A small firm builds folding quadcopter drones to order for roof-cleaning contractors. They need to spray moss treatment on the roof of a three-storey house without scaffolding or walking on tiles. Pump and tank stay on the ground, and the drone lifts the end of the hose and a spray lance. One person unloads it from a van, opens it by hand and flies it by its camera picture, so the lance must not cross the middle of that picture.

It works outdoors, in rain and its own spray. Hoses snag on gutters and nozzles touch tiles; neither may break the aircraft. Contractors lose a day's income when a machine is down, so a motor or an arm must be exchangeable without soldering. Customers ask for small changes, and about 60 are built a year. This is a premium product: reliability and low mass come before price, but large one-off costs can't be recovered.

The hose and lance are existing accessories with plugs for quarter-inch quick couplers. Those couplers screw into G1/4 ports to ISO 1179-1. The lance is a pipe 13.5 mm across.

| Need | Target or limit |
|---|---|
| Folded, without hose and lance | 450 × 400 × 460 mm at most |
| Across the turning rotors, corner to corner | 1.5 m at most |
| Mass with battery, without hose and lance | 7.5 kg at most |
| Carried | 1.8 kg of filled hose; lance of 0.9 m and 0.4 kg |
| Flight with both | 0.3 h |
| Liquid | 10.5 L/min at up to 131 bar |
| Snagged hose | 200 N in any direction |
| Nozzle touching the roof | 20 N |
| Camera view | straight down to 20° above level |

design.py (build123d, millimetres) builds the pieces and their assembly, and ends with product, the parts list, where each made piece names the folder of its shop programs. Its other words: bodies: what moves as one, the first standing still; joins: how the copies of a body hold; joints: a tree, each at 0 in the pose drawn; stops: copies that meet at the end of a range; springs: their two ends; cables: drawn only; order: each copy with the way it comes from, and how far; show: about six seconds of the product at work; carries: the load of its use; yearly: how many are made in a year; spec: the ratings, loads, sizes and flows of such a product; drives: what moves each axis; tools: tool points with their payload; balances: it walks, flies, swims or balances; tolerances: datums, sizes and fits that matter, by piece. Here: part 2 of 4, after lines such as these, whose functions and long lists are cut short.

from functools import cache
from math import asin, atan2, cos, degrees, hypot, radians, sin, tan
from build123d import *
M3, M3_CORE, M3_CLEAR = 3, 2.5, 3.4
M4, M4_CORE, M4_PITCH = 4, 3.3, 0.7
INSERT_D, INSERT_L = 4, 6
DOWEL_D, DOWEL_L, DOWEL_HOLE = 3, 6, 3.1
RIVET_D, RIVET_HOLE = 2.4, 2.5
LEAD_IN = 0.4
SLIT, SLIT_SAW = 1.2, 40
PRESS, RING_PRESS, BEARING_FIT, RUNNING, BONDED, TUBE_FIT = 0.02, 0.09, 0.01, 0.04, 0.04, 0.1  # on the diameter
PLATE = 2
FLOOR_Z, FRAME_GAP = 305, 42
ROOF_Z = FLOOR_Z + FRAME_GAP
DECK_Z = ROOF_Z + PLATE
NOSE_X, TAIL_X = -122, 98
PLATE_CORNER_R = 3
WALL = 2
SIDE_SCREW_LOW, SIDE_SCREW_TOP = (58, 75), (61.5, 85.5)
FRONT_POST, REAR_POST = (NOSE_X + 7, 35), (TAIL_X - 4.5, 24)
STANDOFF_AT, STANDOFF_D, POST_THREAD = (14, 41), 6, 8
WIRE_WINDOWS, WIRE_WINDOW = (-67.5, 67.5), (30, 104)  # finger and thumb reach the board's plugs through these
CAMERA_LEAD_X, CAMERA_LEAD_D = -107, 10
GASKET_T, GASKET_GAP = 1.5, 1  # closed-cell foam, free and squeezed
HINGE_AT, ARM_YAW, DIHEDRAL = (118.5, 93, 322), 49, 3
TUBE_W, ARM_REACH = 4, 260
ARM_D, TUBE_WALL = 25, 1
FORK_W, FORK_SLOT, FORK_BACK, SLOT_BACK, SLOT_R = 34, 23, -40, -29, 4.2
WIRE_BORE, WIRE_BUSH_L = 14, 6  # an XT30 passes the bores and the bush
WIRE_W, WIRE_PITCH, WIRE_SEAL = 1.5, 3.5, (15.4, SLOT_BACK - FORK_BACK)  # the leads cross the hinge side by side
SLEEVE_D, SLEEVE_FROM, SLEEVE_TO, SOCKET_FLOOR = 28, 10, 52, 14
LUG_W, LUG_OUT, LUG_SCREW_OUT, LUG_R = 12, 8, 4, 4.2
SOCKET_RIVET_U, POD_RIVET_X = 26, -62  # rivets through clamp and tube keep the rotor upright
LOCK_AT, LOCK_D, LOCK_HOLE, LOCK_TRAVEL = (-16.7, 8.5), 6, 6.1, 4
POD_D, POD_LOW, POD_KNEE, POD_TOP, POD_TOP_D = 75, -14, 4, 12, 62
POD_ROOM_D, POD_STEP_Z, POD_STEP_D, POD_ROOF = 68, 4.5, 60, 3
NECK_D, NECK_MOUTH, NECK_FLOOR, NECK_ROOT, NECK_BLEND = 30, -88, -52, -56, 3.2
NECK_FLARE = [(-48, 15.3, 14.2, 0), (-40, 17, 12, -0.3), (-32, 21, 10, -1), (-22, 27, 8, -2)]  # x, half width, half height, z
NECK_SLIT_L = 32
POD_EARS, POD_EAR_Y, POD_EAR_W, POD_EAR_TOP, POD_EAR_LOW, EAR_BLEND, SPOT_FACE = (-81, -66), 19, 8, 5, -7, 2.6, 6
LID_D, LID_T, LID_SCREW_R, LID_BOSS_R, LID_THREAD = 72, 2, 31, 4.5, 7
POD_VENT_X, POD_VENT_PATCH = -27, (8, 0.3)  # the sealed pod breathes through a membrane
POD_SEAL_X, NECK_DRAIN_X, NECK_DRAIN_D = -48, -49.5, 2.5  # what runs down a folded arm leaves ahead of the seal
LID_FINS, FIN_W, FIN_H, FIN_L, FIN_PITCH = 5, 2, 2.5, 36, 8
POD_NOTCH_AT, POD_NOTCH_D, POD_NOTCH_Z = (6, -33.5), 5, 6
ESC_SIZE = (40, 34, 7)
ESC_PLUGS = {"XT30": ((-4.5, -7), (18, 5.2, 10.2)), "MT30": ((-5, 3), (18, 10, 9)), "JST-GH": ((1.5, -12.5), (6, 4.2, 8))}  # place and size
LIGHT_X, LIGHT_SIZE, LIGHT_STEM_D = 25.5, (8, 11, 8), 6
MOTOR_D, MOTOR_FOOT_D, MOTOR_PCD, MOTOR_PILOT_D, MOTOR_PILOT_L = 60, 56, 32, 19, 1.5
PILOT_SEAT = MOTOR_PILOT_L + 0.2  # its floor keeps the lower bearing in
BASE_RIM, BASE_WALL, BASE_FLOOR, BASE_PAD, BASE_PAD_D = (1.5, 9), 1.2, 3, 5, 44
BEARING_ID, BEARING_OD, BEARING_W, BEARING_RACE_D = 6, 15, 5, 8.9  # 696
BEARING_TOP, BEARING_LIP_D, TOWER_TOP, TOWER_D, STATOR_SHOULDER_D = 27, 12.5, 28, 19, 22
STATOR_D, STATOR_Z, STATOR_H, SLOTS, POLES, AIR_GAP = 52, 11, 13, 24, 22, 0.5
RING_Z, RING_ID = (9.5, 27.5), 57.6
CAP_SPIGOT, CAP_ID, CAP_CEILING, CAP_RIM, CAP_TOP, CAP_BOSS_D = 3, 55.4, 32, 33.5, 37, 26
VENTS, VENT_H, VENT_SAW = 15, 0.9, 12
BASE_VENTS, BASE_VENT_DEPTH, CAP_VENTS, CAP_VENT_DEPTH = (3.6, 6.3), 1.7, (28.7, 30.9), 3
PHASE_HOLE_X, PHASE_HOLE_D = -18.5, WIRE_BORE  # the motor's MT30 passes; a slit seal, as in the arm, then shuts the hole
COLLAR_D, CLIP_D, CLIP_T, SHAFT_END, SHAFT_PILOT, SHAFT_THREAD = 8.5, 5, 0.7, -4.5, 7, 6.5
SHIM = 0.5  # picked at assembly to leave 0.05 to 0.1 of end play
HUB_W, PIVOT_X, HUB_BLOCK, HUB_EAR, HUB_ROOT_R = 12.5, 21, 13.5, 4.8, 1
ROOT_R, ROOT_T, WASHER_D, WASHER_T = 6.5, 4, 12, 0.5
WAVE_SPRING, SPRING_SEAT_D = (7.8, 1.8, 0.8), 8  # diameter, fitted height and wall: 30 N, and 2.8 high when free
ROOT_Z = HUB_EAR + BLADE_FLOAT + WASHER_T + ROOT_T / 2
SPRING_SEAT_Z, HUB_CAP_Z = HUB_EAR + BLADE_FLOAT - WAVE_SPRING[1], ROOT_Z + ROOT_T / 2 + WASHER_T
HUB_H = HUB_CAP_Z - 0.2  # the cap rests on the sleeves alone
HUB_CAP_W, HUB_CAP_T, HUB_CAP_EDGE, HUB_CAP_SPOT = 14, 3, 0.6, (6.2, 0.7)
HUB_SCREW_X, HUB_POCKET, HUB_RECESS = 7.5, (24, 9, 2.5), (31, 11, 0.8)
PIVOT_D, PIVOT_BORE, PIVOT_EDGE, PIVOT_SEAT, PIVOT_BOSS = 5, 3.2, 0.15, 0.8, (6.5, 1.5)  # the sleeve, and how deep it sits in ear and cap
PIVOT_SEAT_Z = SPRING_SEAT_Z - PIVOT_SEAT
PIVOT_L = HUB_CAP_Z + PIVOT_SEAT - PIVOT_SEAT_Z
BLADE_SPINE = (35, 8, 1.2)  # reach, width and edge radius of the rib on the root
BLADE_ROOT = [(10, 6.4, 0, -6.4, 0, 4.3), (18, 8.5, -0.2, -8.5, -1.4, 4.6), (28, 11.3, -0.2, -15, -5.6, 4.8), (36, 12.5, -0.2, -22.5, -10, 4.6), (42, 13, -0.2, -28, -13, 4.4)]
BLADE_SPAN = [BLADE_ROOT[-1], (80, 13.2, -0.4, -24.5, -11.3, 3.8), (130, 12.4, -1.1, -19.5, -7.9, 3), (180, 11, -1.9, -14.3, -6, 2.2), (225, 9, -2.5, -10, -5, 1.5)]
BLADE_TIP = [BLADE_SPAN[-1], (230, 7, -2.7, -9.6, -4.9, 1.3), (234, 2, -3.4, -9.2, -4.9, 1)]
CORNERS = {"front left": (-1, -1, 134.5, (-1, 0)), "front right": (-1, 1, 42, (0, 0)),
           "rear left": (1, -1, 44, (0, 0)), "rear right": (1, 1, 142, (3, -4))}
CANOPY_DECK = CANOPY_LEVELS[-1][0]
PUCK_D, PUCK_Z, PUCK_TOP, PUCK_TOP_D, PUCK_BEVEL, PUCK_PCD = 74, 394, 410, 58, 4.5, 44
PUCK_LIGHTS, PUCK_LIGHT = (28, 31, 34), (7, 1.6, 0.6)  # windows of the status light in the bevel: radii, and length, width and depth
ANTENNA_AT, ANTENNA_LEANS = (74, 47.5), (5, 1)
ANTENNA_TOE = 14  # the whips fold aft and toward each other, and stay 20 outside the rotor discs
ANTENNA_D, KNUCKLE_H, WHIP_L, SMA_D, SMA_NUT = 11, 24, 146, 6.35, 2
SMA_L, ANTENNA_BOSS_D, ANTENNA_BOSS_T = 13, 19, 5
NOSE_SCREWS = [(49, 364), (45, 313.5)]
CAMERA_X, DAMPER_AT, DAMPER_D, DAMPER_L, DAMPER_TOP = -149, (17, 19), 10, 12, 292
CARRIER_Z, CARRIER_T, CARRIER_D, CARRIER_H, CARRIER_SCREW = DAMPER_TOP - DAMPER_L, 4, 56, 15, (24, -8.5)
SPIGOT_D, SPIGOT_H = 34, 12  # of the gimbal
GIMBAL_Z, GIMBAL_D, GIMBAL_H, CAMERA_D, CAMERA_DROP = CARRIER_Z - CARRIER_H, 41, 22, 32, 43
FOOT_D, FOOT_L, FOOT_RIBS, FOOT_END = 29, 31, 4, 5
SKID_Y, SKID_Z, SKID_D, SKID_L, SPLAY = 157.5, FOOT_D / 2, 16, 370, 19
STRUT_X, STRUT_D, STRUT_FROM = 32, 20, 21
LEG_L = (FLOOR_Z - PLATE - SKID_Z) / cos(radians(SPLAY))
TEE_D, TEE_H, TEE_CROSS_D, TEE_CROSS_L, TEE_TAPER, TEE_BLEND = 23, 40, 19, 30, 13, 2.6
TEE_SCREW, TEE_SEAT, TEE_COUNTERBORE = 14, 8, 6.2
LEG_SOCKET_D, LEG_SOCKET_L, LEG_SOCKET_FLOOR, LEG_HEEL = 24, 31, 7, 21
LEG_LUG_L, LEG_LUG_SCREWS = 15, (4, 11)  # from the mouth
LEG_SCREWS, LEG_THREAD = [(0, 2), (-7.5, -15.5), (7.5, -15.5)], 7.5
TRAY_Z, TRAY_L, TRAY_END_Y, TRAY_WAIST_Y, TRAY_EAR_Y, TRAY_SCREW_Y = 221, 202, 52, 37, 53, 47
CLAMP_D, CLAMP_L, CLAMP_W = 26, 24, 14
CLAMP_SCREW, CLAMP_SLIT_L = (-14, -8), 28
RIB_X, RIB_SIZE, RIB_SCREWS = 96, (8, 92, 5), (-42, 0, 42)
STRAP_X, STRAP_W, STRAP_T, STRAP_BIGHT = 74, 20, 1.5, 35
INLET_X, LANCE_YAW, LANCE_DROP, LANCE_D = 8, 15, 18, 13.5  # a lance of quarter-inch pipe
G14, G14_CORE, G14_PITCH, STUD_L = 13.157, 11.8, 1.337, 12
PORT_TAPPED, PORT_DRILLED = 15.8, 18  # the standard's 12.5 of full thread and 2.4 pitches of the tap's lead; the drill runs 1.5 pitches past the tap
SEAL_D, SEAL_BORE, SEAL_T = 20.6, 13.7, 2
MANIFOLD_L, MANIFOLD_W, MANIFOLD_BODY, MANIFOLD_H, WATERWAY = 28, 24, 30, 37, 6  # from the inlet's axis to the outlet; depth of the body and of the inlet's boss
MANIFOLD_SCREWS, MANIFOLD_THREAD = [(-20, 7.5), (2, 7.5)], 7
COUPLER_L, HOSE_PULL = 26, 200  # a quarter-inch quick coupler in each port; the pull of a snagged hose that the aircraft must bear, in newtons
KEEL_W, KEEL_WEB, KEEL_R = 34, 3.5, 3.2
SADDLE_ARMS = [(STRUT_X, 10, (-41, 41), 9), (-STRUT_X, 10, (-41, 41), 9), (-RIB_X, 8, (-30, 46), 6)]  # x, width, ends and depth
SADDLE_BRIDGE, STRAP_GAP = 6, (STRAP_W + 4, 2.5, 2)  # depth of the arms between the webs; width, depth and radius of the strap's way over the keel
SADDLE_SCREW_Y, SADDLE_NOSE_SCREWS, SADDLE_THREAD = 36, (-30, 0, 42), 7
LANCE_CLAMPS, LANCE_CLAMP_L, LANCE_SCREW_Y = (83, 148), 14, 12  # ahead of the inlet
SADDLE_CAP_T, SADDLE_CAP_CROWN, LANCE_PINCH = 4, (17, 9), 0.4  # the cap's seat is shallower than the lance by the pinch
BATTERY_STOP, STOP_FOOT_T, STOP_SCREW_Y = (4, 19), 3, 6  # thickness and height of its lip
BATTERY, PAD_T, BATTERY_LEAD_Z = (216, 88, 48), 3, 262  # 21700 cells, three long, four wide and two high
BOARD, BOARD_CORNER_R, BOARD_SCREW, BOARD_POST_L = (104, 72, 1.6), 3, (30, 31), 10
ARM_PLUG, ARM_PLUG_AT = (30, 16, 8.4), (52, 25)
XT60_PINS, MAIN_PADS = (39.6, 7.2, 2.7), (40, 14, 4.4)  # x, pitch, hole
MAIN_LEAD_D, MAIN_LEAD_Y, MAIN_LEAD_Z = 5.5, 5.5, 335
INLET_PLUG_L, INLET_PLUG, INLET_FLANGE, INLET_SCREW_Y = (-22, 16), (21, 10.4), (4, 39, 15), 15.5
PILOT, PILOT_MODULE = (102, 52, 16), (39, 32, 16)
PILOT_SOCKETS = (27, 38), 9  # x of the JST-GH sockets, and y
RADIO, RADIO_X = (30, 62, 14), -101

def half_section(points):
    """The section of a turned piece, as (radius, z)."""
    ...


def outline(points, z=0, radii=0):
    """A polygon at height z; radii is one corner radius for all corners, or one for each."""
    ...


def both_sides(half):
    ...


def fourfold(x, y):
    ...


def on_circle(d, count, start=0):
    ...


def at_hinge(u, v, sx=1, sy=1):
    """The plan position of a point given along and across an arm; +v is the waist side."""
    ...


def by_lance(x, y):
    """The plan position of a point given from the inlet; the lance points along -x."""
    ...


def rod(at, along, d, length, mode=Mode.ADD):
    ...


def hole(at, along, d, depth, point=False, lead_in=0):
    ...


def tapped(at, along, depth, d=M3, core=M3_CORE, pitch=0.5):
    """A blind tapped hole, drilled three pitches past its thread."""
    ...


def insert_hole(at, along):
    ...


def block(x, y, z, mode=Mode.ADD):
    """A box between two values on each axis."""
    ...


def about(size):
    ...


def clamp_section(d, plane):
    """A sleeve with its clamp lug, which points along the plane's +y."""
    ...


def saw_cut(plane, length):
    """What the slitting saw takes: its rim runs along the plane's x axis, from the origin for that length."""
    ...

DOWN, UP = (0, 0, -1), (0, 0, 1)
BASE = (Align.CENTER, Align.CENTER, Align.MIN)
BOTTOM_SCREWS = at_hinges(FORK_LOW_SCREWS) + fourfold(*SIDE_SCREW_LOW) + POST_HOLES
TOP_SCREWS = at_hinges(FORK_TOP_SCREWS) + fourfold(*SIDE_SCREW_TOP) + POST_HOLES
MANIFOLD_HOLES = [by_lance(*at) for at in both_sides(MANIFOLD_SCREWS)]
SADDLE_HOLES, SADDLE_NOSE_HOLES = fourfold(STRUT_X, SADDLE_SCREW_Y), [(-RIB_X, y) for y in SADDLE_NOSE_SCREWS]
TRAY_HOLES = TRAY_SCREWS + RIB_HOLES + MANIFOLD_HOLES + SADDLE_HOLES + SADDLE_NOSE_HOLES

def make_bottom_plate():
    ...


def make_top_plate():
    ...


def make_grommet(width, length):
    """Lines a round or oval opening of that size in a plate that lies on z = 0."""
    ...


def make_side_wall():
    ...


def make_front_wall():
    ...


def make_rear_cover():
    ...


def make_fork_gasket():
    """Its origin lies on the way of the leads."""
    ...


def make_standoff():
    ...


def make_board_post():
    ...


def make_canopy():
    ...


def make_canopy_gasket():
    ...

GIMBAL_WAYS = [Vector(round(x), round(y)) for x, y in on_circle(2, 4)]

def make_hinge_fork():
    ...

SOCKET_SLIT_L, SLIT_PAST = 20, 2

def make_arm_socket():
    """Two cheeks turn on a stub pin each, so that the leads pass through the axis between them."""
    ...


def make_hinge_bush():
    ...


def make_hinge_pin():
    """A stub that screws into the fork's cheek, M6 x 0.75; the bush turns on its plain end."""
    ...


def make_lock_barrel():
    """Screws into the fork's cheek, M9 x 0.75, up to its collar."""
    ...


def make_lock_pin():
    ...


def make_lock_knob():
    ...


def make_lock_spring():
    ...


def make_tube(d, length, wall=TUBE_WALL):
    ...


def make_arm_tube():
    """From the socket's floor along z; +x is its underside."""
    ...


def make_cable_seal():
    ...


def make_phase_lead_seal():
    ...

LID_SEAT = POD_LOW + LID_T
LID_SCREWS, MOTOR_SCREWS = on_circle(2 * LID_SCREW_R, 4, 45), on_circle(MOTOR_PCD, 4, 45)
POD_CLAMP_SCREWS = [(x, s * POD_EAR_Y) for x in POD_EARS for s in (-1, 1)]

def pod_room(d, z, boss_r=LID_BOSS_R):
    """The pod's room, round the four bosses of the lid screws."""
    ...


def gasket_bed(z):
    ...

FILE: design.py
def pod_skin():
    r = POD_D / 2
    with BuildPart() as skin:
        with BuildSketch(Plane.XZ) as section:
            Polygon((0, POD_LOW), (r, POD_LOW), (r, POD_KNEE), (POD_TOP_D / 2, POD_TOP), (0, POD_TOP), align=None)
            fillet(section.vertices().sort_by_distance((r, POD_KNEE, 0))[0], 3)
        disc = revolve(axis=Axis.Z)
        for x, half_w, half_h, z in [(NECK_ROOT, NECK_D / 2, NECK_D / 2, 0)] + NECK_FLARE:
            with BuildSketch(Plane((x, 0, z), x_dir=(0, 1, 0), z_dir=(1, 0, 0))):
                Ellipse(half_w, half_h)
        flare = loft()
        fillet(new_edges(disc, flare, combined=skin.part), NECK_BLEND)
    return skin.part


def pod_neck():
    with BuildPart() as neck:
        with BuildSketch(Plane.YZ.offset(NECK_MOUTH)):
            Circle(NECK_D / 2)
        tube = extrude(amount=NECK_ROOT - NECK_MOUTH)
        with BuildSketch(Plane.XY.offset(POD_EAR_LOW)):
            with Locations(*[(x, 0) for x in POD_EARS]):
                SlotCenterToCenter(2 * POD_EAR_Y, POD_EAR_W, rotation=90)
        ears = extrude(amount=POD_EAR_TOP - POD_EAR_LOW)
        fillet(new_edges(tube, ears, combined=neck.part), EAR_BLEND)
    return neck.part


def make_motor_pod():
    with BuildPart() as pod:
        add([pod_skin(), pod_neck()])
        hole((0, 0, POD_LOW), UP, LID_D + 0.2, LID_SEAT - POD_LOW)
        extrude(gasket_bed(LID_SEAT), GASKET_GAP, mode=Mode.SUBTRACT)
        extrude(pod_room(POD_ROOM_D, POD_LOW), POD_STEP_Z - POD_LOW, mode=Mode.SUBTRACT)
        extrude(pod_room(POD_STEP_D, POD_LOW), POD_TOP - POD_ROOF - POD_LOW, mode=Mode.SUBTRACT)
        hole((NECK_MOUTH, 0, 0), (1, 0, 0), ARM_D + TUBE_FIT, NECK_FLOOR - NECK_MOUTH, lead_in=LEAD_IN)
        hole((POD_RIVET_X, 0, 0), DOWN, RIVET_HOLE, NECK_D)
        hole((NECK_DRAIN_X, 0, 0), DOWN, NECK_DRAIN_D, NECK_D)
        hole((*POD_NOTCH_AT, POD_NOTCH_Z), UP, POD_NOTCH_D, POD_TOP)
        hole((NECK_FLOOR, 0, 0), (1, 0, 0), WIRE_BORE, -NECK_FLOOR - 20)
        block((NECK_MOUTH, NECK_MOUTH + NECK_SLIT_L), about(60), about(SLIT), Mode.SUBTRACT)
        for x, y in POD_CLAMP_SCREWS:
            hole((x, y, 0), DOWN, M3, -POD_EAR_LOW)
            hole((x, y, 0), UP, M3_CLEAR, POD_EAR_TOP)
            hole((x, y, POD_EAR_TOP), UP, SPOT_FACE, NECK_D)
        for x, y in LID_SCREWS:
            tapped((x, y, LID_SEAT), UP, LID_THREAD)
        hole((0, 0, POD_TOP), DOWN, MOTOR_PILOT_D, PILOT_SEAT)
        for (x, y), d in [((0, 0), BEARING_LIP_D)] + [(p, M3_CLEAR) for p in MOTOR_SCREWS]:
            hole((x, y, POD_TOP), DOWN, d, POD_ROOF)
        hole((PHASE_HOLE_X, 0, POD_TOP - POD_ROOF), UP, PHASE_HOLE_D, POD_ROOF, lead_in=2 * LEAD_IN)
    return pod.part


def make_pod_lid():
    with BuildPart() as lid:
        Cylinder(LID_D / 2, LID_T, align=BASE)
        with BuildSketch():
            with GridLocations(1, FIN_PITCH, 1, LID_FINS):
                SlotOverall(FIN_L, FIN_W)
        extrude(amount=-FIN_H)
        for x, y in LID_SCREWS + [(POD_VENT_X, 0)]:
            hole((x, y, 0), UP, M3_CLEAR, LID_T)
        hole((LIGHT_X, 0, 0), UP, LIGHT_STEM_D, LID_T)
    return lid.part


def make_lid_gasket():
    with BuildPart() as gasket:
        extrude(gasket_bed(0), GASKET_T)
        extrude(pod_room(POD_ROOM_D, 0), GASKET_T, mode=Mode.SUBTRACT)
    return gasket.part


def make_vent_membrane():
    with BuildPart() as patch:
        Cylinder(POD_VENT_PATCH[0] / 2, POD_VENT_PATCH[1], align=BASE)
    return patch.part


def make_speed_controller():
    """With the mated plugs of supply, phases and signal on its back."""
    with BuildPart() as controller:
        add(make_case(ESC_SIZE, 3))
        for (x, y), size in ESC_PLUGS.values():
            with Locations((x, y, ESC_SIZE[2])):
                add(make_plug(size))
    return controller.part


def vent_rows(rows, depth):
    for z in rows:
        with BuildSketch(Plane.XY.offset(z)) as row:
            with PolarLocations(MOTOR_D / 2 - depth + VENT_SAW / 2, VENTS):
                Circle(VENT_SAW / 2)
        extrude(row.sketch, VENT_H, mode=Mode.SUBTRACT)


def make_motor_base():
    r, bore, tower, pilot = MOTOR_D / 2, (BEARING_OD - BEARING_FIT) / 2, (TOWER_D - BONDED) / 2, MOTOR_PILOT_D / 2 - RUNNING
    with BuildPart() as base:
        revolve(half_section([
            (bore, 0.3 - MOTOR_PILOT_L), (bore + 0.3, -MOTOR_PILOT_L), (pilot - 0.3, -MOTOR_PILOT_L), (pilot, 0.3 - MOTOR_PILOT_L), (pilot, 0),
            (MOTOR_FOOT_D / 2, 0), (MOTOR_FOOT_D / 2, BASE_RIM[0]), (r, BASE_RIM[0]), (r, BASE_RIM[1]), (r - BASE_WALL, BASE_RIM[1]),
            (r - BASE_WALL, BASE_FLOOR), (BASE_PAD_D / 2, BASE_FLOOR), (BASE_PAD_D / 2, BASE_PAD), (STATOR_SHOULDER_D / 2, BASE_PAD), (STATOR_SHOULDER_D / 2, STATOR_Z),
            (tower, STATOR_Z), (tower, TOWER_TOP - 0.5), (tower - 0.5, TOWER_TOP), (BEARING_LIP_D / 2, TOWER_TOP), (BEARING_LIP_D / 2, BEARING_TOP),
            (bore, BEARING_TOP)]), Axis.Z)
        vent_rows(BASE_VENTS, BASE_VENT_DEPTH)
        for (x, y), d in [((PHASE_HOLE_X, 0), PHASE_HOLE_D)] + [(p, M3) for p in MOTOR_SCREWS]:
            hole((x, y, 0), UP, d, BASE_PAD)
    return base.part


SPACER_Z, SPACER_D, SPACER_WALL = BEARING_W - MOTOR_PILOT_L, BEARING_OD - 0.1, 1.2
SPACER_L, CAP_LOW = BEARING_TOP - BEARING_W - SPACER_Z, RING_Z[1] - CAP_SPIGOT


def make_bearing_spacer():
    return make_tube(SPACER_D, SPACER_L, SPACER_WALL)


def make_rotor_cap():
    """The finished bell is balanced to G6.3 with epoxy putty inside the spigot"""
    r, spigot, low = MOTOR_D / 2, (RING_ID + RING_PRESS) / 2, CAP_LOW
    with BuildPart() as cap:
        revolve(half_section([
            (BEARING_ID / 2, CAP_CEILING + 0.3), (BEARING_ID / 2 + 0.3, CAP_CEILING), (CAP_ID / 2, CAP_CEILING), (CAP_ID / 2, low), (spigot - 0.3, low), (spigot, low + 0.3), (spigot, RING_Z[1]),
            (r, RING_Z[1]), (r, CAP_RIM - 0.5), (r - 0.8, CAP_RIM), (CAP_BOSS_D / 2 + 1, CAP_TOP - PIVOT_BOSS[1]), (CAP_BOSS_D / 2, CAP_TOP), (BEARING_ID / 2, CAP_TOP)]), Axis.Z)
        vent_rows(CAP_VENTS, CAP_VENT_DEPTH)
        for s in (-1, 1):
            hole((s * HUB_SCREW_X, 0, CAP_CEILING), UP, M3, CAP_TOP - CAP_CEILING)
    return cap.part


CLIP_Z = -MOTOR_PILOT_L - SHIM - CLIP_T
CLIP_GROOVE, SHAFT_SEAT_TOP = (CLIP_Z - 0.05, CLIP_Z + CLIP_T), CAP_TOP - 0.3


def make_motor_shaft():
    r, seat, pilot, top = BEARING_ID / 2, (BEARING_ID + PRESS) / 2, (BEARING_ID - RUNNING) / 2, CAP_TOP + SHAFT_PILOT
    with BuildPart() as shaft:
        revolve(half_section([
            (0, SHAFT_END), (r - 0.4, SHAFT_END), (r, SHAFT_END + 0.4), (r, CLIP_GROOVE[0]), (CLIP_D / 2, CLIP_GROOVE[0]), (CLIP_D / 2, CLIP_GROOVE[1]),
            (r, CLIP_GROOVE[1]), (r, BEARING_TOP), (COLLAR_D / 2, BEARING_TOP), (COLLAR_D / 2, CAP_CEILING), (seat, CAP_CEILING), (seat, SHAFT_SEAT_TOP),
            (pilot, SHAFT_SEAT_TOP), (pilot, top - 0.3), (pilot - 0.3, top), (0, top)]), Axis.Z)
        tapped((0, 0, top), DOWN, SHAFT_THREAD, M4, M4_CORE, M4_PITCH)
    return shaft.part


def make_stator():
    with BuildPart() as stator:
        with BuildSketch(Plane.XY.offset(STATOR_Z)):
            Circle(STATOR_D / 2)
            with PolarLocations(STATOR_D / 2 - 5, SLOTS, 180 / SLOTS):
                Rectangle(11, 1.6, mode=Mode.SUBTRACT)
            Circle(TOWER_D / 2, mode=Mode.SUBTRACT)
        extrude(amount=STATOR_H)
        with BuildSketch(Plane.XY.offset(STATOR_Z - 3)):
            with PolarLocations(STATOR_D / 2 - 5.5, SLOTS):
                Rectangle(8, 3.9)
        extrude(amount=STATOR_H + 6)
    return stator.part


def make_magnet_ring():
    inner = STATOR_D / 2 + AIR_GAP
    with BuildPart() as ring:
        with BuildSketch(Plane.XY.offset(RING_Z[0])):
            Circle(MOTOR_D / 2)
            Circle(RING_ID / 2, mode=Mode.SUBTRACT)
        extrude(amount=RING_Z[1] - RING_Z[0])
        with BuildSketch(Plane.XY.offset(STATOR_Z)):
            with PolarLocations(inner, POLES):
                Rectangle(RING_ID / 2 - inner + 0.3, 6, align=(Align.MIN, Align.CENTER))
        extrude(amount=STATOR_H)
    return ring.part


def make_bearing_inner():
    return make_tube(BEARING_RACE_D, BEARING_W, (BEARING_RACE_D - BEARING_ID) / 2)


def make_bearing_outer():
    return make_tube(BEARING_OD, BEARING_W, (BEARING_OD - BEARING_RACE_D) / 2 - 0.1)


def make_e_clip():
    with BuildPart() as clip:
        with BuildSketch():
            Circle(5.5)
            Circle(CLIP_D / 2, mode=Mode.SUBTRACT)
            Rectangle(6, 4.1, align=(Align.MIN, Align.CENTER), mode=Mode.SUBTRACT)
        extrude(amount=CLIP_T)
    return clip.part


# ---------------------------------------------------------------- propeller
def make_propeller_hub():
    """Open at the top, so that springs, washers and blades are laid over the sleeves."""
    length, width, depth = HUB_POCKET
    with BuildPart() as hub:
        with BuildSketch():
            SlotCenterToCenter(2 * PIVOT_X, HUB_W)
        extrude(amount=HUB_EAR)
        block(about(2 * HUB_BLOCK), about(HUB_W), (HUB_EAR, HUB_H))
        fillet(hub.edges().filter_by(Axis.Y).group_by(Axis.Z)[0], HUB_ROOT_R)
        with BuildSketch(Plane.XY.offset(HUB_H)):
            SlotOverall(length, width)
        extrude(amount=-depth, mode=Mode.SUBTRACT)
        hole((0, 0, 0), UP, BEARING_ID, HUB_H)
        for s in (-1, 1):
            rod((s * PIVOT_X, 0, 0), DOWN, *PIVOT_BOSS)
            hole((s * HUB_SCREW_X, 0, 0), UP, M3_CLEAR, HUB_H)
            for d, z in ((M3, -PIVOT_BOSS[1]), (PIVOT_D, PIVOT_SEAT_Z), (SPRING_SEAT_D, SPRING_SEAT_Z)):
                hole((s * PIVOT_X, 0, z), UP, d, HUB_H)
    return hub.part


def make_hub_cap():
    with BuildPart() as cap:
        with BuildSketch():
            SlotCenterToCenter(2 * PIVOT_X, HUB_CAP_W)
        extrude(amount=HUB_CAP_T)
        chamfer(cap.faces().sort_by(Axis.Z)[-1].edges(), HUB_CAP_EDGE)
        for length, width, depth in (HUB_RECESS, (*HUB_POCKET[:2], HUB_CAP_T)):
            with BuildSketch(Plane.XY.offset(HUB_CAP_T)):
                SlotOverall(length, width)
            extrude(amount=-depth, mode=Mode.SUBTRACT)
        for s in (-1, 1):
            hole((s * PIVOT_X, 0, 0), UP, M3_CLEAR, HUB_CAP_T)
            hole((s * PIVOT_X, 0, 0), UP, PIVOT_D, PIVOT_SEAT)
            hole((s * PIVOT_X, 0, HUB_CAP_T), DOWN, *HUB_CAP_SPOT)
    return cap.part


def make_pivot_sleeve():
    with BuildPart() as sleeve:
        Cylinder((PIVOT_D - RUNNING) / 2, PIVOT_L, align=BASE)
        chamfer(sleeve.edges().filter_by(GeomType.CIRCLE), PIVOT_EDGE)
        Hole(PIVOT_BORE / 2)
    return sleeve.part


def aerofoil(x, lead_y, lead_z, trail_y, trail_z, thick):
    """A blade section across x: round at the root, cambered further out."""
    lead, chord = Vector(x, lead_y, lead_z), Vector(0, trail_y - lead_y, trail_z - lead_z)
    up, wing = Vector(0, chord.Z, -chord.Y).normalized(), min(1, (x - BLADE_ROOT[0][0]) / 25)
    def skin(side):
        points = []
        for k in range(9):
            t = (1 - cos(radians(180 * k / 8))) / 2
            height = (1 - wing) * 2 * (t * (1 - t)) ** 0.5 + wing * 2.6 * t ** 0.5 * (1 - t)
            points.append(lead + chord * t + up * (side * thick / 2 * height + wing * chord.length * 0.14 * t * (1 - t)))
        return Edge.make_spline(points, parameters=list(range(9)))
    return Face(Wire([skin(1), skin(-1)]))


def make_anticlockwise_blade():
    reach, width, edge = BLADE_SPINE
    with BuildPart() as spine:
        with BuildSketch():
            SlotOverall(reach, width, align=(Align.MIN, Align.CENTER))
        extrude(amount=ROOT_T / 2, both=True)
        fillet(spine.faces().sort_by(Axis.Z)[-1].edges(), edge)
    with BuildPart() as blade:
        with BuildSketch():
            Circle(ROOT_R)
            Rectangle(BLADE_ROOT[0][0] + 3, 2 * ROOT_R, align=(Align.MIN, Align.CENTER))
        extrude(amount=ROOT_T / 2, both=True)
        for rows in (BLADE_ROOT, BLADE_SPAN, BLADE_TIP):
            loft([aerofoil(*row) for row in rows])
        add(spine.part)
        Hole(PIVOT_D / 2 + 0.1)
    return blade.part


def make_clockwise_blade():
    with BuildPart() as blade:
        add(make_anticlockwise_blade().mirror(Plane.XZ))
    return blade.part


# ---------------------------------------------------------------- landing gear
LEG_TILT = Rot(-SPLAY, 0, 0)
LEG_CLAMP_SCREWS = [(LEG_SOCKET_D / 2 + LUG_SCREW_OUT, s - LEG_SOCKET_L) for s in LEG_LUG_SCREWS]
LEG_SLIT_L, LEG_NOTCH_Y = 8, LEG_SOCKET_D / 2 + 1


def leg_heel(z):
    with BuildSketch(Plane.XY.offset(z)) as heel:
        Rectangle(LEG_SOCKET_D, LEG_HEEL, align=(Align.CENTER, Align.MAX))
        fillet(heel.vertices().group_by(Axis.Y)[0], 4)
    return heel.sketch


def make_leg_socket():
    """The strut runs along -z, and +y is outboard."""
    r = LEG_SOCKET_D / 2
    with BuildPart() as socket:
        extrude(clamp_section(LEG_SOCKET_D, Plane.XY.offset(-LEG_SOCKET_L)), LEG_SOCKET_L + 10)
        extrude(leg_heel(-LEG_SOCKET_FLOOR), LEG_SOCKET_FLOOR + 10)
        with BuildSketch(Plane.YZ):
            with Locations((LEG_NOTCH_Y, LEG_LUG_L - LEG_SOCKET_L)):
                RectangleRounded(20, 40, LUG_R, align=(Align.MIN, Align.MIN))
        extrude(amount=r, both=True, mode=Mode.SUBTRACT)
        seat = Plane(LEG_TILT)
        split(bisect_by=seat, keep=Keep.BOTTOM)
        hole((0, 0, -LEG_SOCKET_L), UP, STRUT_D + TUBE_FIT, LEG_SOCKET_L - LEG_SOCKET_FLOOR, lead_in=LEAD_IN)
        hole(seat.from_local_coords(LEG_SCREWS[0]), -seat.z_dir, M3, LEG_SOCKET_FLOOR + 2)
        for p in LEG_SCREWS[1:]:
            tapped(seat.from_local_coords(p), -seat.z_dir, LEG_THREAD)
        for y, z in LEG_CLAMP_SCREWS:
            hole((0, y, z), (1, 0, 0), M3, LUG_W / 2)
            hole((0, y, z), (-1, 0, 0), M3_CLEAR, LUG_W / 2)
        add(saw_cut(Plane((0, STRUT_D / 2 - SLIT_PAST, -LEG_SOCKET_L), x_dir=(0, 0, 1), z_dir=(-1, 0, 0)), LEG_SLIT_L), mode=Mode.SUBTRACT)
    return socket.part


def tee_skin():
    with BuildPart() as skin:
        cross = Cylinder(TEE_CROSS_D / 2, TEE_CROSS_L, rotation=(0, 90, 0))
        taper = Cone(TEE_CROSS_D / 2 - 0.5, TEE_D / 2, TEE_TAPER, align=BASE)
        fillet(new_edges(cross, taper, combined=skin.part), TEE_BLEND)
        rod((0, 0, TEE_TAPER), UP, TEE_D, TEE_H - TEE_TAPER)
    return skin.part


def make_skid_tee():
    """The skid runs along x, the strut along z; one screw across the slit pinches both."""
    with BuildPart() as tee:
        add(tee_skin())
        hole((-TEE_CROSS_L / 2, 0, 0), (1, 0, 0), SKID_D + TUBE_FIT, TEE_CROSS_L, lead_in=LEAD_IN)
        hole((0, 0, TEE_H), DOWN, STRUT_D + TUBE_FIT, TEE_H - STRUT_FROM, lead_in=LEAD_IN)
        block(about(TEE_CROSS_L), about(SLIT), (0, TEE_H), Mode.SUBTRACT)
        hole((0, 0, TEE_SCREW), (0, -1, 0), M3, TEE_D)
        hole((0, 0, TEE_SCREW), (0, 1, 0), M3_CLEAR, TEE_D)
        hole((0, TEE_SEAT, TEE_SCREW), (0, 1, 0), TEE_COUNTERBORE, TEE_D)
    return tee.part


CLAMP_Y = SKID_Y - (TRAY_Z - SKID_Z) * tan(radians(SPLAY))


def make_tray_clamp():
    """The tray lies on z = 0, where the strut passes the origin. Insert and screw go in from either side of the slit."""
    strut, reach = Plane(Rot(SPLAY, 0, 0)), CLAMP_Y - TRAY_SCREW_Y
    with BuildPart() as clamp:
        with BuildSketch(Plane.YZ):
            Polygon((-reach - 5, -10), (-reach + 5, -12), (4, -19), (0, 0), (-reach - 5, 0), align=None)
        extrude(amount=CLAMP_W / 2, both=True)
        fillet(clamp.edges().filter_by(Axis.Z).group_by(Axis.Y)[0], 3)
        rod(strut.z_dir * 4.5, -strut.z_dir, CLAMP_D, CLAMP_L + 3)
        hole(strut.z_dir * 4.5, -strut.z_dir, STRUT_D + 0.2, 40, lead_in=LEAD_IN)
        block(about(SLIT), (-CLAMP_SLIT_L, 0), about(60), Mode.SUBTRACT)
        hole((-CLAMP_W / 2, *CLAMP_SCREW), (1, 0, 0), INSERT_D, CLAMP_W)
        insert_hole((0, -reach, 0), DOWN)
    return clamp.part


def make_foot():
    r, pitch, groove = FOOT_D / 2, FOOT_L / FOOT_RIBS, 1.8
    with BuildPart() as foot:
        with BuildSketch(Plane.XZ) as section:
            Rectangle(r - 2.5, FOOT_L - 1, align=(Align.MIN, Align.MIN))
            for k in range(FOOT_RIBS):
                with Locations((0, k * (pitch + groove / FOOT_RIBS))):
                    Rectangle(r, pitch - groove + groove / FOOT_RIBS, align=(Align.MIN, Align.MIN))
            fillet(section.vertices().group_by(Axis.X)[-1], 2.4)
        revolve(axis=Axis.Z)
        hole((0, 0, 0), UP, SKID_D - 0.4, FOOT_L - FOOT_END, lead_in=0.6)
    return foot.part


STRAP_Y = BATTERY[1] / 2


def make_battery_tray():
    quarter = [(STRUT_X - 17, TRAY_WAIST_Y), (STRUT_X - 7, TRAY_EAR_Y), (STRUT_X + 7, TRAY_EAR_Y), (STRUT_X + 15, TRAY_WAIST_Y),
               (STRAP_X - 21, TRAY_WAIST_Y), (STRAP_X - 14, TRAY_END_Y), (TRAY_L / 2, TRAY_END_Y)]
    with BuildPart() as tray:
        extrude(outline(both_sides([(-x, y) for x, y in quarter[::-1]] + quarter), 0, PLATE_CORNER_R), PLATE)
        with Locations(*TRAY_HOLES):
            Hole(M3_CLEAR / 2)
        with BuildSketch():
            with Locations(*fourfold(STRAP_X, STRAP_Y + 1.2)):
                SlotCenterToCenter(STRAP_W, 3.4)
        extrude(amount=PLATE, mode=Mode.SUBTRACT)
    return tray.part


def make_tray_rib():
    with BuildPart() as rib:
        Box(*RIB_SIZE, align=BASE)
        with Locations(*[(0, y) for y in RIB_SCREWS]):
            Hole(M3 / 2)
    return rib.part


def make_battery_pad():
    with BuildPart() as pad:
        with BuildSketch():
            RectangleRounded(2 * RIB_X - 12, 2 * TRAY_WAIST_Y - 4, 5)
            with Locations(*MANIFOLD_HOLES, *SADDLE_HOLES):
                Circle(4, mode=Mode.SUBTRACT)
        extrude(amount=PAD_T)
    return pad.part


OUTLET_AT, INLET_AT = (-MANIFOLD_L, 0, -LANCE_DROP), (0, 0, -MANIFOLD_H)
INLET_DRILLED = MANIFOLD_H - LANCE_DROP + WATERWAY / 2 + 0.5


def manifold_plan():
    with BuildSketch() as plan:
        Circle(MANIFOLD_W / 2)
        Rectangle(MANIFOLD_L, MANIFOLD_W, align=(Align.MAX, Align.CENTER))
    return plan.sketch


def make_hose_manifold():
    """The hose hangs from the port below, under the centre of mass; the lance plugs in at the front."""
    with BuildPart() as manifold:
        extrude(manifold_plan(), -MANIFOLD_BODY)
        rod((0, 0, -MANIFOLD_BODY), DOWN, MANIFOLD_W, MANIFOLD_H - MANIFOLD_BODY)
        for at, along, drilled in ((OUTLET_AT, (1, 0, 0), PORT_DRILLED), (INLET_AT, UP, INLET_DRILLED)):
            hole(at, along, G14, PORT_TAPPED)
            hole(at, along, G14_CORE, drilled, point=True)
        hole(OUTLET_AT, (1, 0, 0), WATERWAY, MANIFOLD_L)
        for x, y in both_sides(MANIFOLD_SCREWS):
            tapped((x, y, 0), DOWN, MANIFOLD_THREAD)
    return manifold.part


KEEL_NOSE, SADDLE_BACK = -LANCE_CLAMPS[1] - LANCE_CLAMP_L / 2, STRUT_X + SADDLE_ARMS[0][1] / 2
CAP_HOLES = [by_lance(-reach, s * LANCE_SCREW_Y) for reach in LANCE_CLAMPS for s in (-1, 1)]

STOP_HOLES = [by_lance(-LANCE_CLAMPS[1], s * STOP_SCREW_Y) for s in (-1, 1)]


def keel_strip(width, front=KEEL_NOSE, rear=2 * STRUT_X):
    """A strip along the lance, between two places on it."""
    return outline([by_lance(x, y) for x, y in both_sides([(front, width / 2), (rear, width / 2)])])


def keel_channel(arms=()):
    """The room between the webs and the lance's seats, less the cross arms that are given."""
    with BuildSketch() as channel:
        add(keel_strip(KEEL_W - 2 * KEEL_WEB))
        for reach in LANCE_CLAMPS:
            add(keel_strip(KEEL_W, *[end - reach for end in about(LANCE_CLAMP_L)]), mode=Mode.SUBTRACT)
        for x, width, *_ in arms:
            with Locations((x, 0)):
                Rectangle(width, 2 * TRAY_END_Y, mode=Mode.SUBTRACT)
        fillet(channel.vertices(), KEEL_R)
    return channel.sketch


def saddle_blank():
    """Keel and cross arms, still solid."""
    with BuildPart() as blank:
        extrude(keel_strip(KEEL_W), -LANCE_DROP)
        keel = split(bisect_by=Plane.YZ.offset(SADDLE_BACK), keep=Keep.BOTTOM)
        for x, width, (left, right), depth in SADDLE_ARMS:
            with BuildSketch():
                with Locations((x, left)):
                    RectangleRounded(width, right - left, PLATE_CORNER_R, align=(Align.CENTER, Align.MIN))
            arm = extrude(amount=-depth)
            fillet(new_edges(keel, arm, combined=blank.part).filter_by(Axis.Z).filter_by_position(Axis.X, x - width, min(x + width, SADDLE_BACK - 1)), KEEL_R)
    return blank.part


def make_lance_saddle():
    """Screwed under the tray. Two caps hold the lance in it, so that the coupler takes no bending."""
    gap_w, gap_h, gap_r = STRAP_GAP
    with BuildPart() as saddle:
        add(saddle_blank())
        extrude(Pos(0, 0, -SADDLE_BRIDGE) * keel_channel(), -LANCE_DROP, mode=Mode.SUBTRACT)
        extrude(keel_channel(SADDLE_ARMS), -SADDLE_BRIDGE, mode=Mode.SUBTRACT)
        with BuildSketch(Plane.XZ):
            with Locations((-STRAP_X, 0)):
                RectangleRounded(gap_w, 2 * gap_h, gap_r)
        extrude(amount=TRAY_END_Y, both=True, mode=Mode.SUBTRACT)
        hole((INLET_X, 0, -LANCE_DROP), Vector(-1, 0).rotate(Axis.Z, LANCE_YAW), LANCE_D, -KEEL_NOSE)
        for x, y in SADDLE_HOLES + SADDLE_NOSE_HOLES:
            hole((x, y, 0), DOWN, M3, LANCE_DROP)
        for x, y in CAP_HOLES:
            tapped((x, y, -LANCE_DROP), UP, SADDLE_THREAD)
        for x, y in STOP_HOLES:
            tapped((x, y, 0), DOWN, SADDLE_THREAD)
    return saddle.part


def saddle_cap_plan():
    with BuildSketch() as plan:
        RectangleRounded(LANCE_CLAMP_L, KEEL_W, 2)
    return plan.sketch


def make_saddle_cap():
    """The lance runs along x."""
    crown_w, crown_h = SADDLE_CAP_CROWN
    with BuildPart() as cap:
        extrude(saddle_cap_plan(), -SADDLE_CAP_T)
        block(about(LANCE_CLAMP_L), about(crown_w), (-crown_h, 0))
        hole((-LANCE_CLAMP_L / 2, 0, LANCE_PINCH), (1, 0, 0), LANCE_D, LANCE_CLAMP_L)
        for s in (-1, 1):
            hole((0, s * LANCE_SCREW_Y, 0), DOWN, M3_CLEAR, SADDLE_CAP_T)
    return cap.part


def make_battery_stop():
    """Stands on the keel's nose; the battery is pushed against its lip."""
    (lip_t, lip_h), face = BATTERY_STOP, -BATTERY[0] / 2
    nose = [by_lance(KEEL_NOSE, s * KEEL_W / 2) for s in (-1, 1)]
    back = [(face, y + (face - x) * tan(radians(LANCE_YAW))) for x, y in nose]
    with BuildPart() as stop:
        extrude(outline(nose + back[::-1], 0, [2, 2, 0, 0]), STOP_FOOT_T)
        block((face - lip_t, face), (back[0][1], back[1][1] - 2), (0, lip_h))
        fillet(stop.edges().filter_by(Axis.X).group_by(Axis.Z)[-1], 3)
        for x, y in STOP_HOLES:
            hole((x, y, 0), UP, M3_CLEAR, STOP_FOOT_T)
    return stop.part


def make_quick_coupler():
    """A G1/4 stud under z = 0, a hexagon of 19 over it, and the socket with its sleeve; the plug belongs to the hose or lance."""
    with BuildPart() as coupler:
        revolve(half_section([(WATERWAY / 2, -STUD_L), (G14 / 2, -STUD_L), (G14 / 2, 0), (10.7, 0), (10.7, 8), (9, 8), (9, 10), (10, 10), (10, COUPLER_L),
                              (5.8, COUPLER_L), (5.8, 8), (WATERWAY / 2, 8)]), Axis.Z)
        with BuildSketch():
            Circle(12)
            RegularPolygon(9.5, 6, major_radius=False, mode=Mode.SUBTRACT)
        extrude(amount=8, mode=Mode.SUBTRACT)
    return coupler.part


# ---------------------------------------------------------------- electrics and other bought units
def make_power_board():
    with BuildPart() as board:
        with BuildSketch():
            RectangleRounded(BOARD[0], BOARD[1], BOARD_CORNER_R)
            with Locations(*fourfold(*BOARD_SCREW)):
                Circle(1.6, mode=Mode.SUBTRACT)
            for (_, pitch, d), plugs in ((XT60_PINS, fourfold(XT60_PINS[0], ARM_PLUG_AT[1])), (MAIN_PADS, [(MAIN_PADS[0], 0)])):
                with Locations(*plugs), GridLocations(1, pitch, 1, 2):
                    Circle(d / 2, mode=Mode.SUBTRACT)
        extrude(amount=BOARD[2])
    return board.part


def make_plug(size):
    """A mated pair of connectors, keyed by two cut corners."""
    with BuildPart() as plug:
        Box(*size, align=BASE)
        chamfer(plug.edges().filter_by(Axis.X).group_by(Axis.Y)[-1], min(size) / 4)
    return plug.part


def make_autopilot_pad():
    with BuildPart() as pad:
        with BuildSketch():
            RectangleRounded(PILOT[0] - 4, PILOT[1] - 4, 3)
        extrude(amount=PAD_T)
    return pad.part


def make_case(size, r):
    with BuildPart() as case:
        Box(*size, align=BASE)
        fillet(case.edges().filter_by(Axis.Z), r)
    return case.part


def make_battery():
    with BuildPart() as battery:
        Box(*BATTERY, align=BASE)
        fillet(battery.edges(), 4)
    return battery.part


def make_battery_strap(bight=0):
    """Drawn tight round battery and tray; the spare length of the rear one hangs below in a bight."""
    high = PLATE + PAD_T + BATTERY[2]
    with BuildPart() as strap:
        with BuildSketch(Plane.YZ) as loop:
            if bight:
                RectangleRounded(2 * (STRAP_Y + STRAP_T), 2 * bight, bight - 5)
                RectangleRounded(2 * STRAP_Y, 2 * (bight - STRAP_T), bight - 5 - STRAP_T, mode=Mode.SUBTRACT)
                Rectangle(100, 50, align=(Align.CENTER, Align.MIN), mode=Mode.SUBTRACT)
            with Locations((0, -STRAP_T)):
                Rectangle(2 * (STRAP_Y + STRAP_T), STRAP_T, align=(Align.CENTER, Align.MIN))
            Rectangle(2 * (STRAP_Y + STRAP_T), high + STRAP_T, align=(Align.CENTER, Align.MIN))
            Rectangle(2 * STRAP_Y, high, align=(Align.CENTER, Align.MIN), mode=Mode.SUBTRACT)
            fillet(loop.vertices().group_by(Axis.Y)[-2], 4)
            fillet(loop.vertices().group_by(Axis.Y)[-1], 4 + STRAP_T)
        extrude(amount=STRAP_W / 2, both=True)
    return strap.part


def make_autopilot():
    with BuildPart() as pilot:
        add(make_case(PILOT, 3))
        with Locations((0, 0, PILOT[2])):
            add(make_case(PILOT_MODULE, 3))
            with Locations(*[at for x in PILOT_SOCKETS[0] for at in fourfold(x, PILOT_SOCKETS[1])]):
                Box(4.5, 14, 8, mode=Mode.SUBTRACT)  # JST-GH sockets
    return pilot.part


def make_radio():
    with BuildPart() as radio:
        add(make_case(RADIO, 3))
        with Locations((0, 0, RADIO[2])):
            with GridLocations(5, 1, 5, 1):
                Box(2.5, RADIO[1] - 16, 5, mode=Mode.SUBTRACT)
    return radio.part


def make_navigation_puck():
    r, high, (light_l, light_w, light_h) = PUCK_D / 2, PUCK_TOP - PUCK_Z, PUCK_LIGHT
    with BuildPart() as puck:
        revolve(half_section([(0, 0), (r, 0), (r, high - PUCK_BEVEL), (r - 2, high - PUCK_BEVEL + 2), (PUCK_TOP_D / 2, high), (0, high)]), Axis.Z)
        for at in PUCK_LIGHTS:
            floor = high - (PUCK_BEVEL - 2) * max(0, at - PUCK_TOP_D / 2) / (r - 2 - PUCK_TOP_D / 2) - light_h
            block(about(light_l), (-at - light_w / 2, -at + light_w / 2), (floor, high), Mode.SUBTRACT)
        for x, y in on_circle(PUCK_PCD, 3):
            hole((x, y, 0), UP, M3, 6)
    return puck.part


def make_antenna_socket():
    """SMA bulkhead jack, 1/4-36, with an O-ring in its flange; the underside of the deck's boss is at z = 0."""
    with BuildPart() as jack:
        with BuildSketch():
            RegularPolygon(4, 6, major_radius=False)
        extrude(amount=-2)
        rod((0, 0, 0), UP, SMA_D, SMA_L)
        rod((0, 0, 0), DOWN, 3.5, 7)
    return jack.part


def make_antenna_nut():
    with BuildPart() as nut:
        with BuildSketch():
            RegularPolygon(4.5, 6, major_radius=False)
            Circle(SMA_D / 2, mode=Mode.SUBTRACT)
        extrude(amount=SMA_NUT)
    return nut.part


KNUCKLE_R, KNUCKLE_W = 4.2, 4.5


def make_antenna_base():
    """The knuckle is at the origin, and the whip folds toward +x."""
    with BuildPart() as base:
        rod((0, 0, SMA_NUT - KNUCKLE_H), UP, ANTENNA_D, KNUCKLE_H - SMA_NUT + 4)
        chamfer(base.edges().filter_by(GeomType.CIRCLE), 0.6)
        block((-KNUCKLE_R, ANTENNA_D), about(KNUCKLE_W + 0.1), (-KNUCKLE_R, 10), Mode.SUBTRACT)
        hole((0, 0, SMA_NUT - KNUCKLE_H), UP, SMA_D, 7)
        hole((0, -ANTENNA_D / 2, 0), (0, 1, 0), 2.1, ANTENNA_D)
    return base.part


def make_antenna_whip():
    with BuildPart() as whip:
        with Locations((0, 0, 7)):
            Cone(ANTENNA_D / 2, ANTENNA_D / 2 - 0.6, WHIP_L - 7, align=BASE)
        fillet(whip.faces().sort_by(Axis.Z)[-1].edges(), 4.4)
        rod((0, -KNUCKLE_W / 2, 0), (0, 1, 0), 2 * KNUCKLE_R, KNUCKLE_W)
        block(about(2 * KNUCKLE_R), about(KNUCKLE_W), (0, 8))
        rod((0, -5, 0), (0, 1, 0), 2, 10)
    return whip.part


SPIGOT_THREADS = [[out * (SPIGOT_D / 2 - depth) + Vector(0, 0, CARRIER_H + CARRIER_SCREW[1]) for depth in (0, 7)] for out in GIMBAL_WAYS]


def make_gimbal():
    """Its tilt motor is on the right, away from the lance."""
    side = CAMERA_D / 2 - 2.5
    with BuildPart() as gimbal:
        rod((0, 0, 0), DOWN, GIMBAL_D, GIMBAL_H)
        fillet(gimbal.faces().sort_by(Axis.Z)[0].edges(), 4)
        block(about(14), (side, side + 6), (-CAMERA_DROP, 5 - GIMBAL_H))
        rod((0, side, -CAMERA_DROP), (0, 1, 0), 22, 9)
        hole((0, side, -CAMERA_DROP), (0, 1, 0), 6.1, 6)
        rod((0, 0, 0), UP, SPIGOT_D, SPIGOT_H)
        for start, end in SPIGOT_THREADS:
            hole(start, (end - start).normalized(), M3, (end - start).length)
    return gimbal.part


def make_camera():
    with BuildPart() as camera:
        rod((0, 3 - CAMERA_D / 2, 0), (0, 1, 0), CAMERA_D, CAMERA_D - 6)
        fillet(camera.edges().filter_by(GeomType.CIRCLE), 4)
        rod((0, 0, 0), (0, 1, 0), 6, CAMERA_D / 2 + 3)
        rod((0, 0, 0), (-1, 0, 0), 15, CAMERA_D / 2 + 2)
        hole((-CAMERA_D / 2 - 2, 0, 0), (1, 0, 0), 11, 1)
    return camera.part


def make_damper():
    """A hollow bellows between a stud and a threaded socket."""
    r = DAMPER_D / 2
    with BuildPart() as damper:
        revolve(half_section([(0, 0), (r, 0), (r, -1.5), (r - 1.5, -2.5), (r + 0.5, -4.5), (r - 1.5, -6.5), (r, -7.5), (r, -DAMPER_L), (0, -DAMPER_L)]), Axis.Z)
        revolve(half_section([(0, -2), (r - 2.8, -2), (r - 0.5, -4.5), (r - 2.8, -7), (0, -7)]), Axis.Z, mode=Mode.SUBTRACT)
        rod((0, 0, 0), UP, M3, 5.5)
        hole((0, 0, -DAMPER_L), UP, M3, 5)
    return damper.part


def make_navigation_light():
    with BuildPart() as light:
        Box(*LIGHT_SIZE, align=(Align.CENTER, Align.CENTER, Align.MAX))
        fillet(light.edges().filter_by(Axis.Z), 1.5)
        rod((0, 0, 0), UP, LIGHT_STEM_D - 0.1, LID_T + 1)
    return light.part


def make_battery_plug():
    """The panel half is screwed to the inside of the rear cover, whose outer face is x = 0; the battery's half is plugged into it."""
    flange_t, flange_w, flange_h = INLET_FLANGE
    with BuildPart() as plug:
        block(INLET_PLUG_L, about(INLET_PLUG[0]), about(INLET_PLUG[1]))
        chamfer(plug.edges().filter_by(Axis.X).group_by(Axis.Y)[-1], INLET_PLUG[1] / 4)
        with BuildSketch(Plane.YZ.offset(-WALL)):
            RectangleRounded(flange_w, flange_h, 4)
        extrude(amount=-flange_t)
        for s in (-1, 1):
            hole((-WALL, s * INLET_SCREW_Y, 0), (-1, 0, 0), M3, flange_t)
    return plug.part


def hex_socket(top, across, depth):
    with BuildSketch(Plane.XY.offset(top)) as key:
        RegularPolygon(across / 2, 6, major_radius=False)
    extrude(key.sketch, -depth, mode=Mode.SUBTRACT)


@cache
def make_button_screw(length, d=M3, key=2):
    head = [(r * d / M3, z * d / M3) for r, z in ((2.85, 0), (2.85, 0.25), (2.6, 0.66), (2, 1.25), (1.25, 1.65), (0, 1.65))]
    with BuildPart() as screw:
        revolve(half_section([(0, -length), (d / 2, -length), (d / 2, 0), *head]), Axis.Z)
        hex_socket(head[-1][1], key, 1.1)
    return screw.part


def make_dowel():
    with BuildPart() as dowel:
        Cylinder(DOWEL_D / 2, DOWEL_L, align=BASE)
        chamfer(dowel.edges().filter_by(GeomType.CIRCLE), 0.3)
    return dowel.part


def make_rivet(grip):
    head = [(2.1, 0), (1.8, 0.6), (1.1, 1.2), (0, 1.4)]
    with BuildPart() as rivet:
        revolve(half_section([(RIVET_D / 2, 0), *head, *[(r, -grip - z) for r, z in head[::-1]], (RIVET_D / 2, -grip)]), Axis.Z)
    return rivet.part


@cache
def make_cap_screw(length):
    with BuildPart() as screw:
        revolve(half_section([(0, -length), (M3 / 2, -length), (M3 / 2, 0), (2.75, 0), (2.75, 2.7), (2.5, 3), (0, 3)]), Axis.Z)
        hex_socket(3, 2.5, 1.6)
    return screw.part


def make_insert():
    with BuildPart() as insert:
        rod((0, 0, 0), DOWN, INSERT_D, INSERT_L)
        Hole(M3 / 2)
    return insert.part


# ---------------------------------------------------------------- places
def facing(at, way):
    """The place of a screw or insert whose head looks that way."""
    return Plane(at, z_dir=way).location


def from_above(points, z):
    return [Pos(x, y, z) for x, y in points]


def from_below(points, z):
    return [Pos(x, y, z) * Rot(180, 0, 0) for x, y in points]


SIGNS = [(sx, sy) for sx, sy, *_ in CORNERS.values()]
HANDS = [sx * sy for sx, sy in SIGNS]  # 1: the waist lies toward the fork's +y, and the rotor turns clockwise
YAWS = [degrees(atan2(sy * sin(radians(ARM_YAW)), sx * cos(radians(ARM_YAW)))) for sx, sy in SIGNS]
FORKS = [Pos(*at_hinge(0, 0, sx, sy), HINGE_AT[2]) * Rot(0, 0, yaw) for (sx, sy), yaw in zip(SIGNS, YAWS)]
ARMS = [fork * Rot(0, -DIHEDRAL, 0) for fork in FORKS]
LOCKS = [fork * facing((LOCK_AT[0], hand * FORK_W / 2, LOCK_AT[1]), (0, hand, 0)) for fork, hand in zip(FORKS, HANDS)]
PIN_HEADS = [fork * facing((0, s * FORK_W / 2, 0), (0, s, 0)) for fork in FORKS for s in (-1, 1)]
FORK_BACKS = [fork * Pos(FORK_BACK, 0, WIRE_W) for fork in FORKS]
SOCKET_RIVETS = [arm * facing((SOCKET_RIVET_U, s * SLEEVE_D / 2, TUBE_W), (0, s, 0)) for arm in ARMS for s in (-1, 1)]
PODS = [arm * Pos(ARM_REACH, 0, TUBE_W) for arm in ARMS]
MOTORS = [pod * Pos(0, 0, POD_TOP) for pod in PODS]
ROTORS = [motor * Rot(0, 0, corner[2] - yaw) for motor, corner, yaw in zip(MOTORS, CORNERS.values(), YAWS)]
HUBS = [rotor * Pos(0, 0, CAP_TOP) for rotor in ROTORS]
PIVOTS = [hub * Rot(0, 0, turn) * Pos(PIVOT_X, 0, ROOT_Z) for hub in HUBS for turn in (0, 180)]
SWINGS = [swing for corner in CORNERS.values() for swing in corner[3]]
BLADES = [(pivot * Rot(0, 0, swing), HANDS[k // 2]) for k, (pivot, swing) in enumerate(zip(PIVOTS, SWINGS))]
SIDES = [Rot(0, 0, 180), Rot(0, 0, 0)]
SKIDS = [side * Pos(0, SKID_Y, SKID_Z) * Rot(SPLAY, 0, 0) for side in SIDES]
STRUTS = [skid * Pos(x, 0, 0) for skid in SKIDS for x in (-STRUT_X, STRUT_X)]
LEG_TOPS = [strut * Pos(0, 0, LEG_L) for strut in STRUTS]
ANTENNAS = [Pos(ANTENNA_AT[0], s * ANTENNA_AT[1], CANOPY_DECK) * Rot(0, 0, -s * ANTENNA_TOE) for s in (-1, 1)]
KNUCKLES = [antenna * Pos(0, 0, KNUCKLE_H) for antenna in ANTENNAS]
INLET_HOLES = [facing((TAIL_X, s * INLET_SCREW_Y, MAIN_LEAD_Z), (1, 0, 0)) for s in (-1, 1)]
CLAMPS = [side * Pos(s * STRUT_X, CLAMP_Y, TRAY_Z) for side in SIDES for s in (-1, 1)]
CLAMP_HEADS = [clamp * facing((s * CLAMP_W / 2, *CLAMP_SCREW), (s, 0, 0)) for clamp, s in zip(CLAMPS, (-1, 1, -1, 1))]
MANIFOLD = Pos(INLET_X, 0, TRAY_Z) * Rot(0, 0, LANCE_YAW)
OUTLET, INLET = Pos(*OUTLET_AT) * Rot(0, -90, 0), Pos(*INLET_AT) * Rot(180, 0, 0)
COUPLER, HOSE_COUPLER = [MANIFOLD * port * Pos(0, 0, SEAL_T) for port in (OUTLET, INLET)]
LANCE_SEATS = [MANIFOLD * Pos(-reach, 0, -LANCE_DROP) for reach in LANCE_CLAMPS]
GIMBAL_SCREWS = [facing(Vector(CAMERA_X, 0, CARRIER_Z + CARRIER_SCREW[1]) + out * CARRIER_SCREW[0], out) for out in GIMBAL_WAYS]
NOSE_HOLES = [facing((NOSE_X, s * y, z), (-1, 0, 0)) for y, z in NOSE_SCREWS for s in (-1, 1)]
SIDE_WALL_HOLES = [side * place for side in SIDES for s in (-1, 1) for place in
                   from_below([(s * SIDE_SCREW_LOW[0], SIDE_SCREW_LOW[1])], FLOOR_Z) + from_above([(s * SIDE_SCREW_TOP[0], SIDE_SCREW_TOP[1])], ROOF_Z)]
END_WALL_HOLES = [place for post in (FRONT_POST, REAR_POST) for place in from_below(both_sides([post]), FLOOR_Z) + from_above(both_sides([post]), ROOF_Z)]
STRUT_L = LEG_L - LEG_SOCKET_FLOOR - STRUT_FROM
SOCKET_GRIP, POD_GRIP = [round((d - ARM_D) / 2 + TUBE_WALL + 0.2, 1) for d in (SLEEVE_D, NECK_D)]
ALONG_X, FACING_BACK = Rot(0, 90, 0), Plane.YZ.offset(-GASKET_T).location

if __name__ == "__main__":
    fork, socket, bush, hinge_pin = make_hinge_fork(), make_arm_socket(), make_hinge_bush(), make_hinge_pin()
    barrel, lock_pin, knob, spring = make_lock_barrel(), make_lock_pin(), make_lock_knob(), make_lock_spring()
    arm_tube, strut, skid = make_arm_tube(), make_tube(STRUT_D, STRUT_L), make_tube(SKID_D, SKID_L)
    pod, lid, controller, light = make_motor_pod(), make_pod_lid(), make_speed_controller(), make_navigation_light()
    base, spacer, stator, ring, cap, shaft = make_motor_base(), make_bearing_spacer(), make_stator(), make_magnet_ring(), make_rotor_cap(), make_motor_shaft()
    inner, outer, shim, clip = make_bearing_inner(), make_bearing_outer(), make_tube(8, SHIM, 0.95), make_e_clip()
    hub, hub_cap, sleeve, clockwise, anticlockwise_blade = make_propeller_hub(), make_hub_cap(), make_pivot_sleeve(), make_clockwise_blade(), make_anticlockwise_blade()
    blade_washer, wave_spring, clamp_washer = make_tube(WASHER_D, WASHER_T, (WASHER_D - PIVOT_D - 0.1) / 2), make_tube(*WAVE_SPRING), make_tube(7, 0.5, 1.9)
    insert, dowel, socket_rivet, pod_rivet = make_insert(), make_dowel(), make_rivet(SOCKET_GRIP), make_rivet(POD_GRIP)
    leg_socket, tee, tray_clamp, foot, saddle_cap = make_leg_socket(), make_skid_tee(), make_tray_clamp(), make_foot(), make_saddle_cap()
    side_wall, standoff, board_post, damper = make_side_wall(), make_standoff(), make_board_post(), make_damper()
    jack, jack_nut, antenna_base, whip = make_antenna_socket(), make_antenna_nut(), make_antenna_base(), make_antenna_whip()
    arm_plug, button, cap_screw = make_plug(ARM_PLUG), make_button_screw, make_cap_screw
    wire_bush, cable_seal, phase_seal = make_tube(WIRE_BORE - BONDED, WIRE_BUSH_L), make_cable_seal(), make_phase_lead_seal()
    fork_gasket, lid_gasket, membrane, window_grommet = make_fork_gasket(), make_lid_gasket(), make_vent_membrane(), make_grommet(*WIRE_WINDOW)
    port_seal, coupler = make_tube(SEAL_D, SEAL_T, (SEAL_D - SEAL_BORE) / 2), make_quick_coupler()
    assembly = Compound(children=[
        Pos(0, 0, FLOOR_Z - PLATE) * make_bottom_plate(),  # Bottom plate-1
        Pos(0, 0, ROOF_Z) * make_top_plate(),  # Top plate-1
        *[Pos(x, 0, ROOF_Z) * window_grommet for x in WIRE_WINDOWS],  # Window grommet
        Pos(CAMERA_LEAD_X, 0, FLOOR_Z - PLATE) * make_grommet(CAMERA_LEAD_D, CAMERA_LEAD_D),  # Camera lead grommet-1
        *[side * Pos(0, 0, FLOOR_Z) * side_wall for side in SIDES],  # Side wall
        Pos(0, 0, FLOOR_Z) * make_front_wall(),  # Front wall-1
        Pos(0, 0, FLOOR_Z) * make_rear_cover(),  # Rear cover-1
        *[place * standoff for place in from_above(fourfold(*STANDOFF_AT), FLOOR_Z)],  # Standoff
        *[place * insert for place in SIDE_WALL_HOLES + END_WALL_HOLES],  # Wall insert
        *[place * button(8) for place in from_below(BOTTOM_SCREWS, FLOOR_Z - PLATE)],  # Bottom plate screw
        *[place * button(8) for place in from_above(TOP_SCREWS, DECK_Z)],  # Top plate screw
        Pos(0, 0, DECK_Z) * make_canopy_gasket(),  # Canopy gasket-1
        Pos(0, 0, 0) * make_canopy(),  # Canopy-1
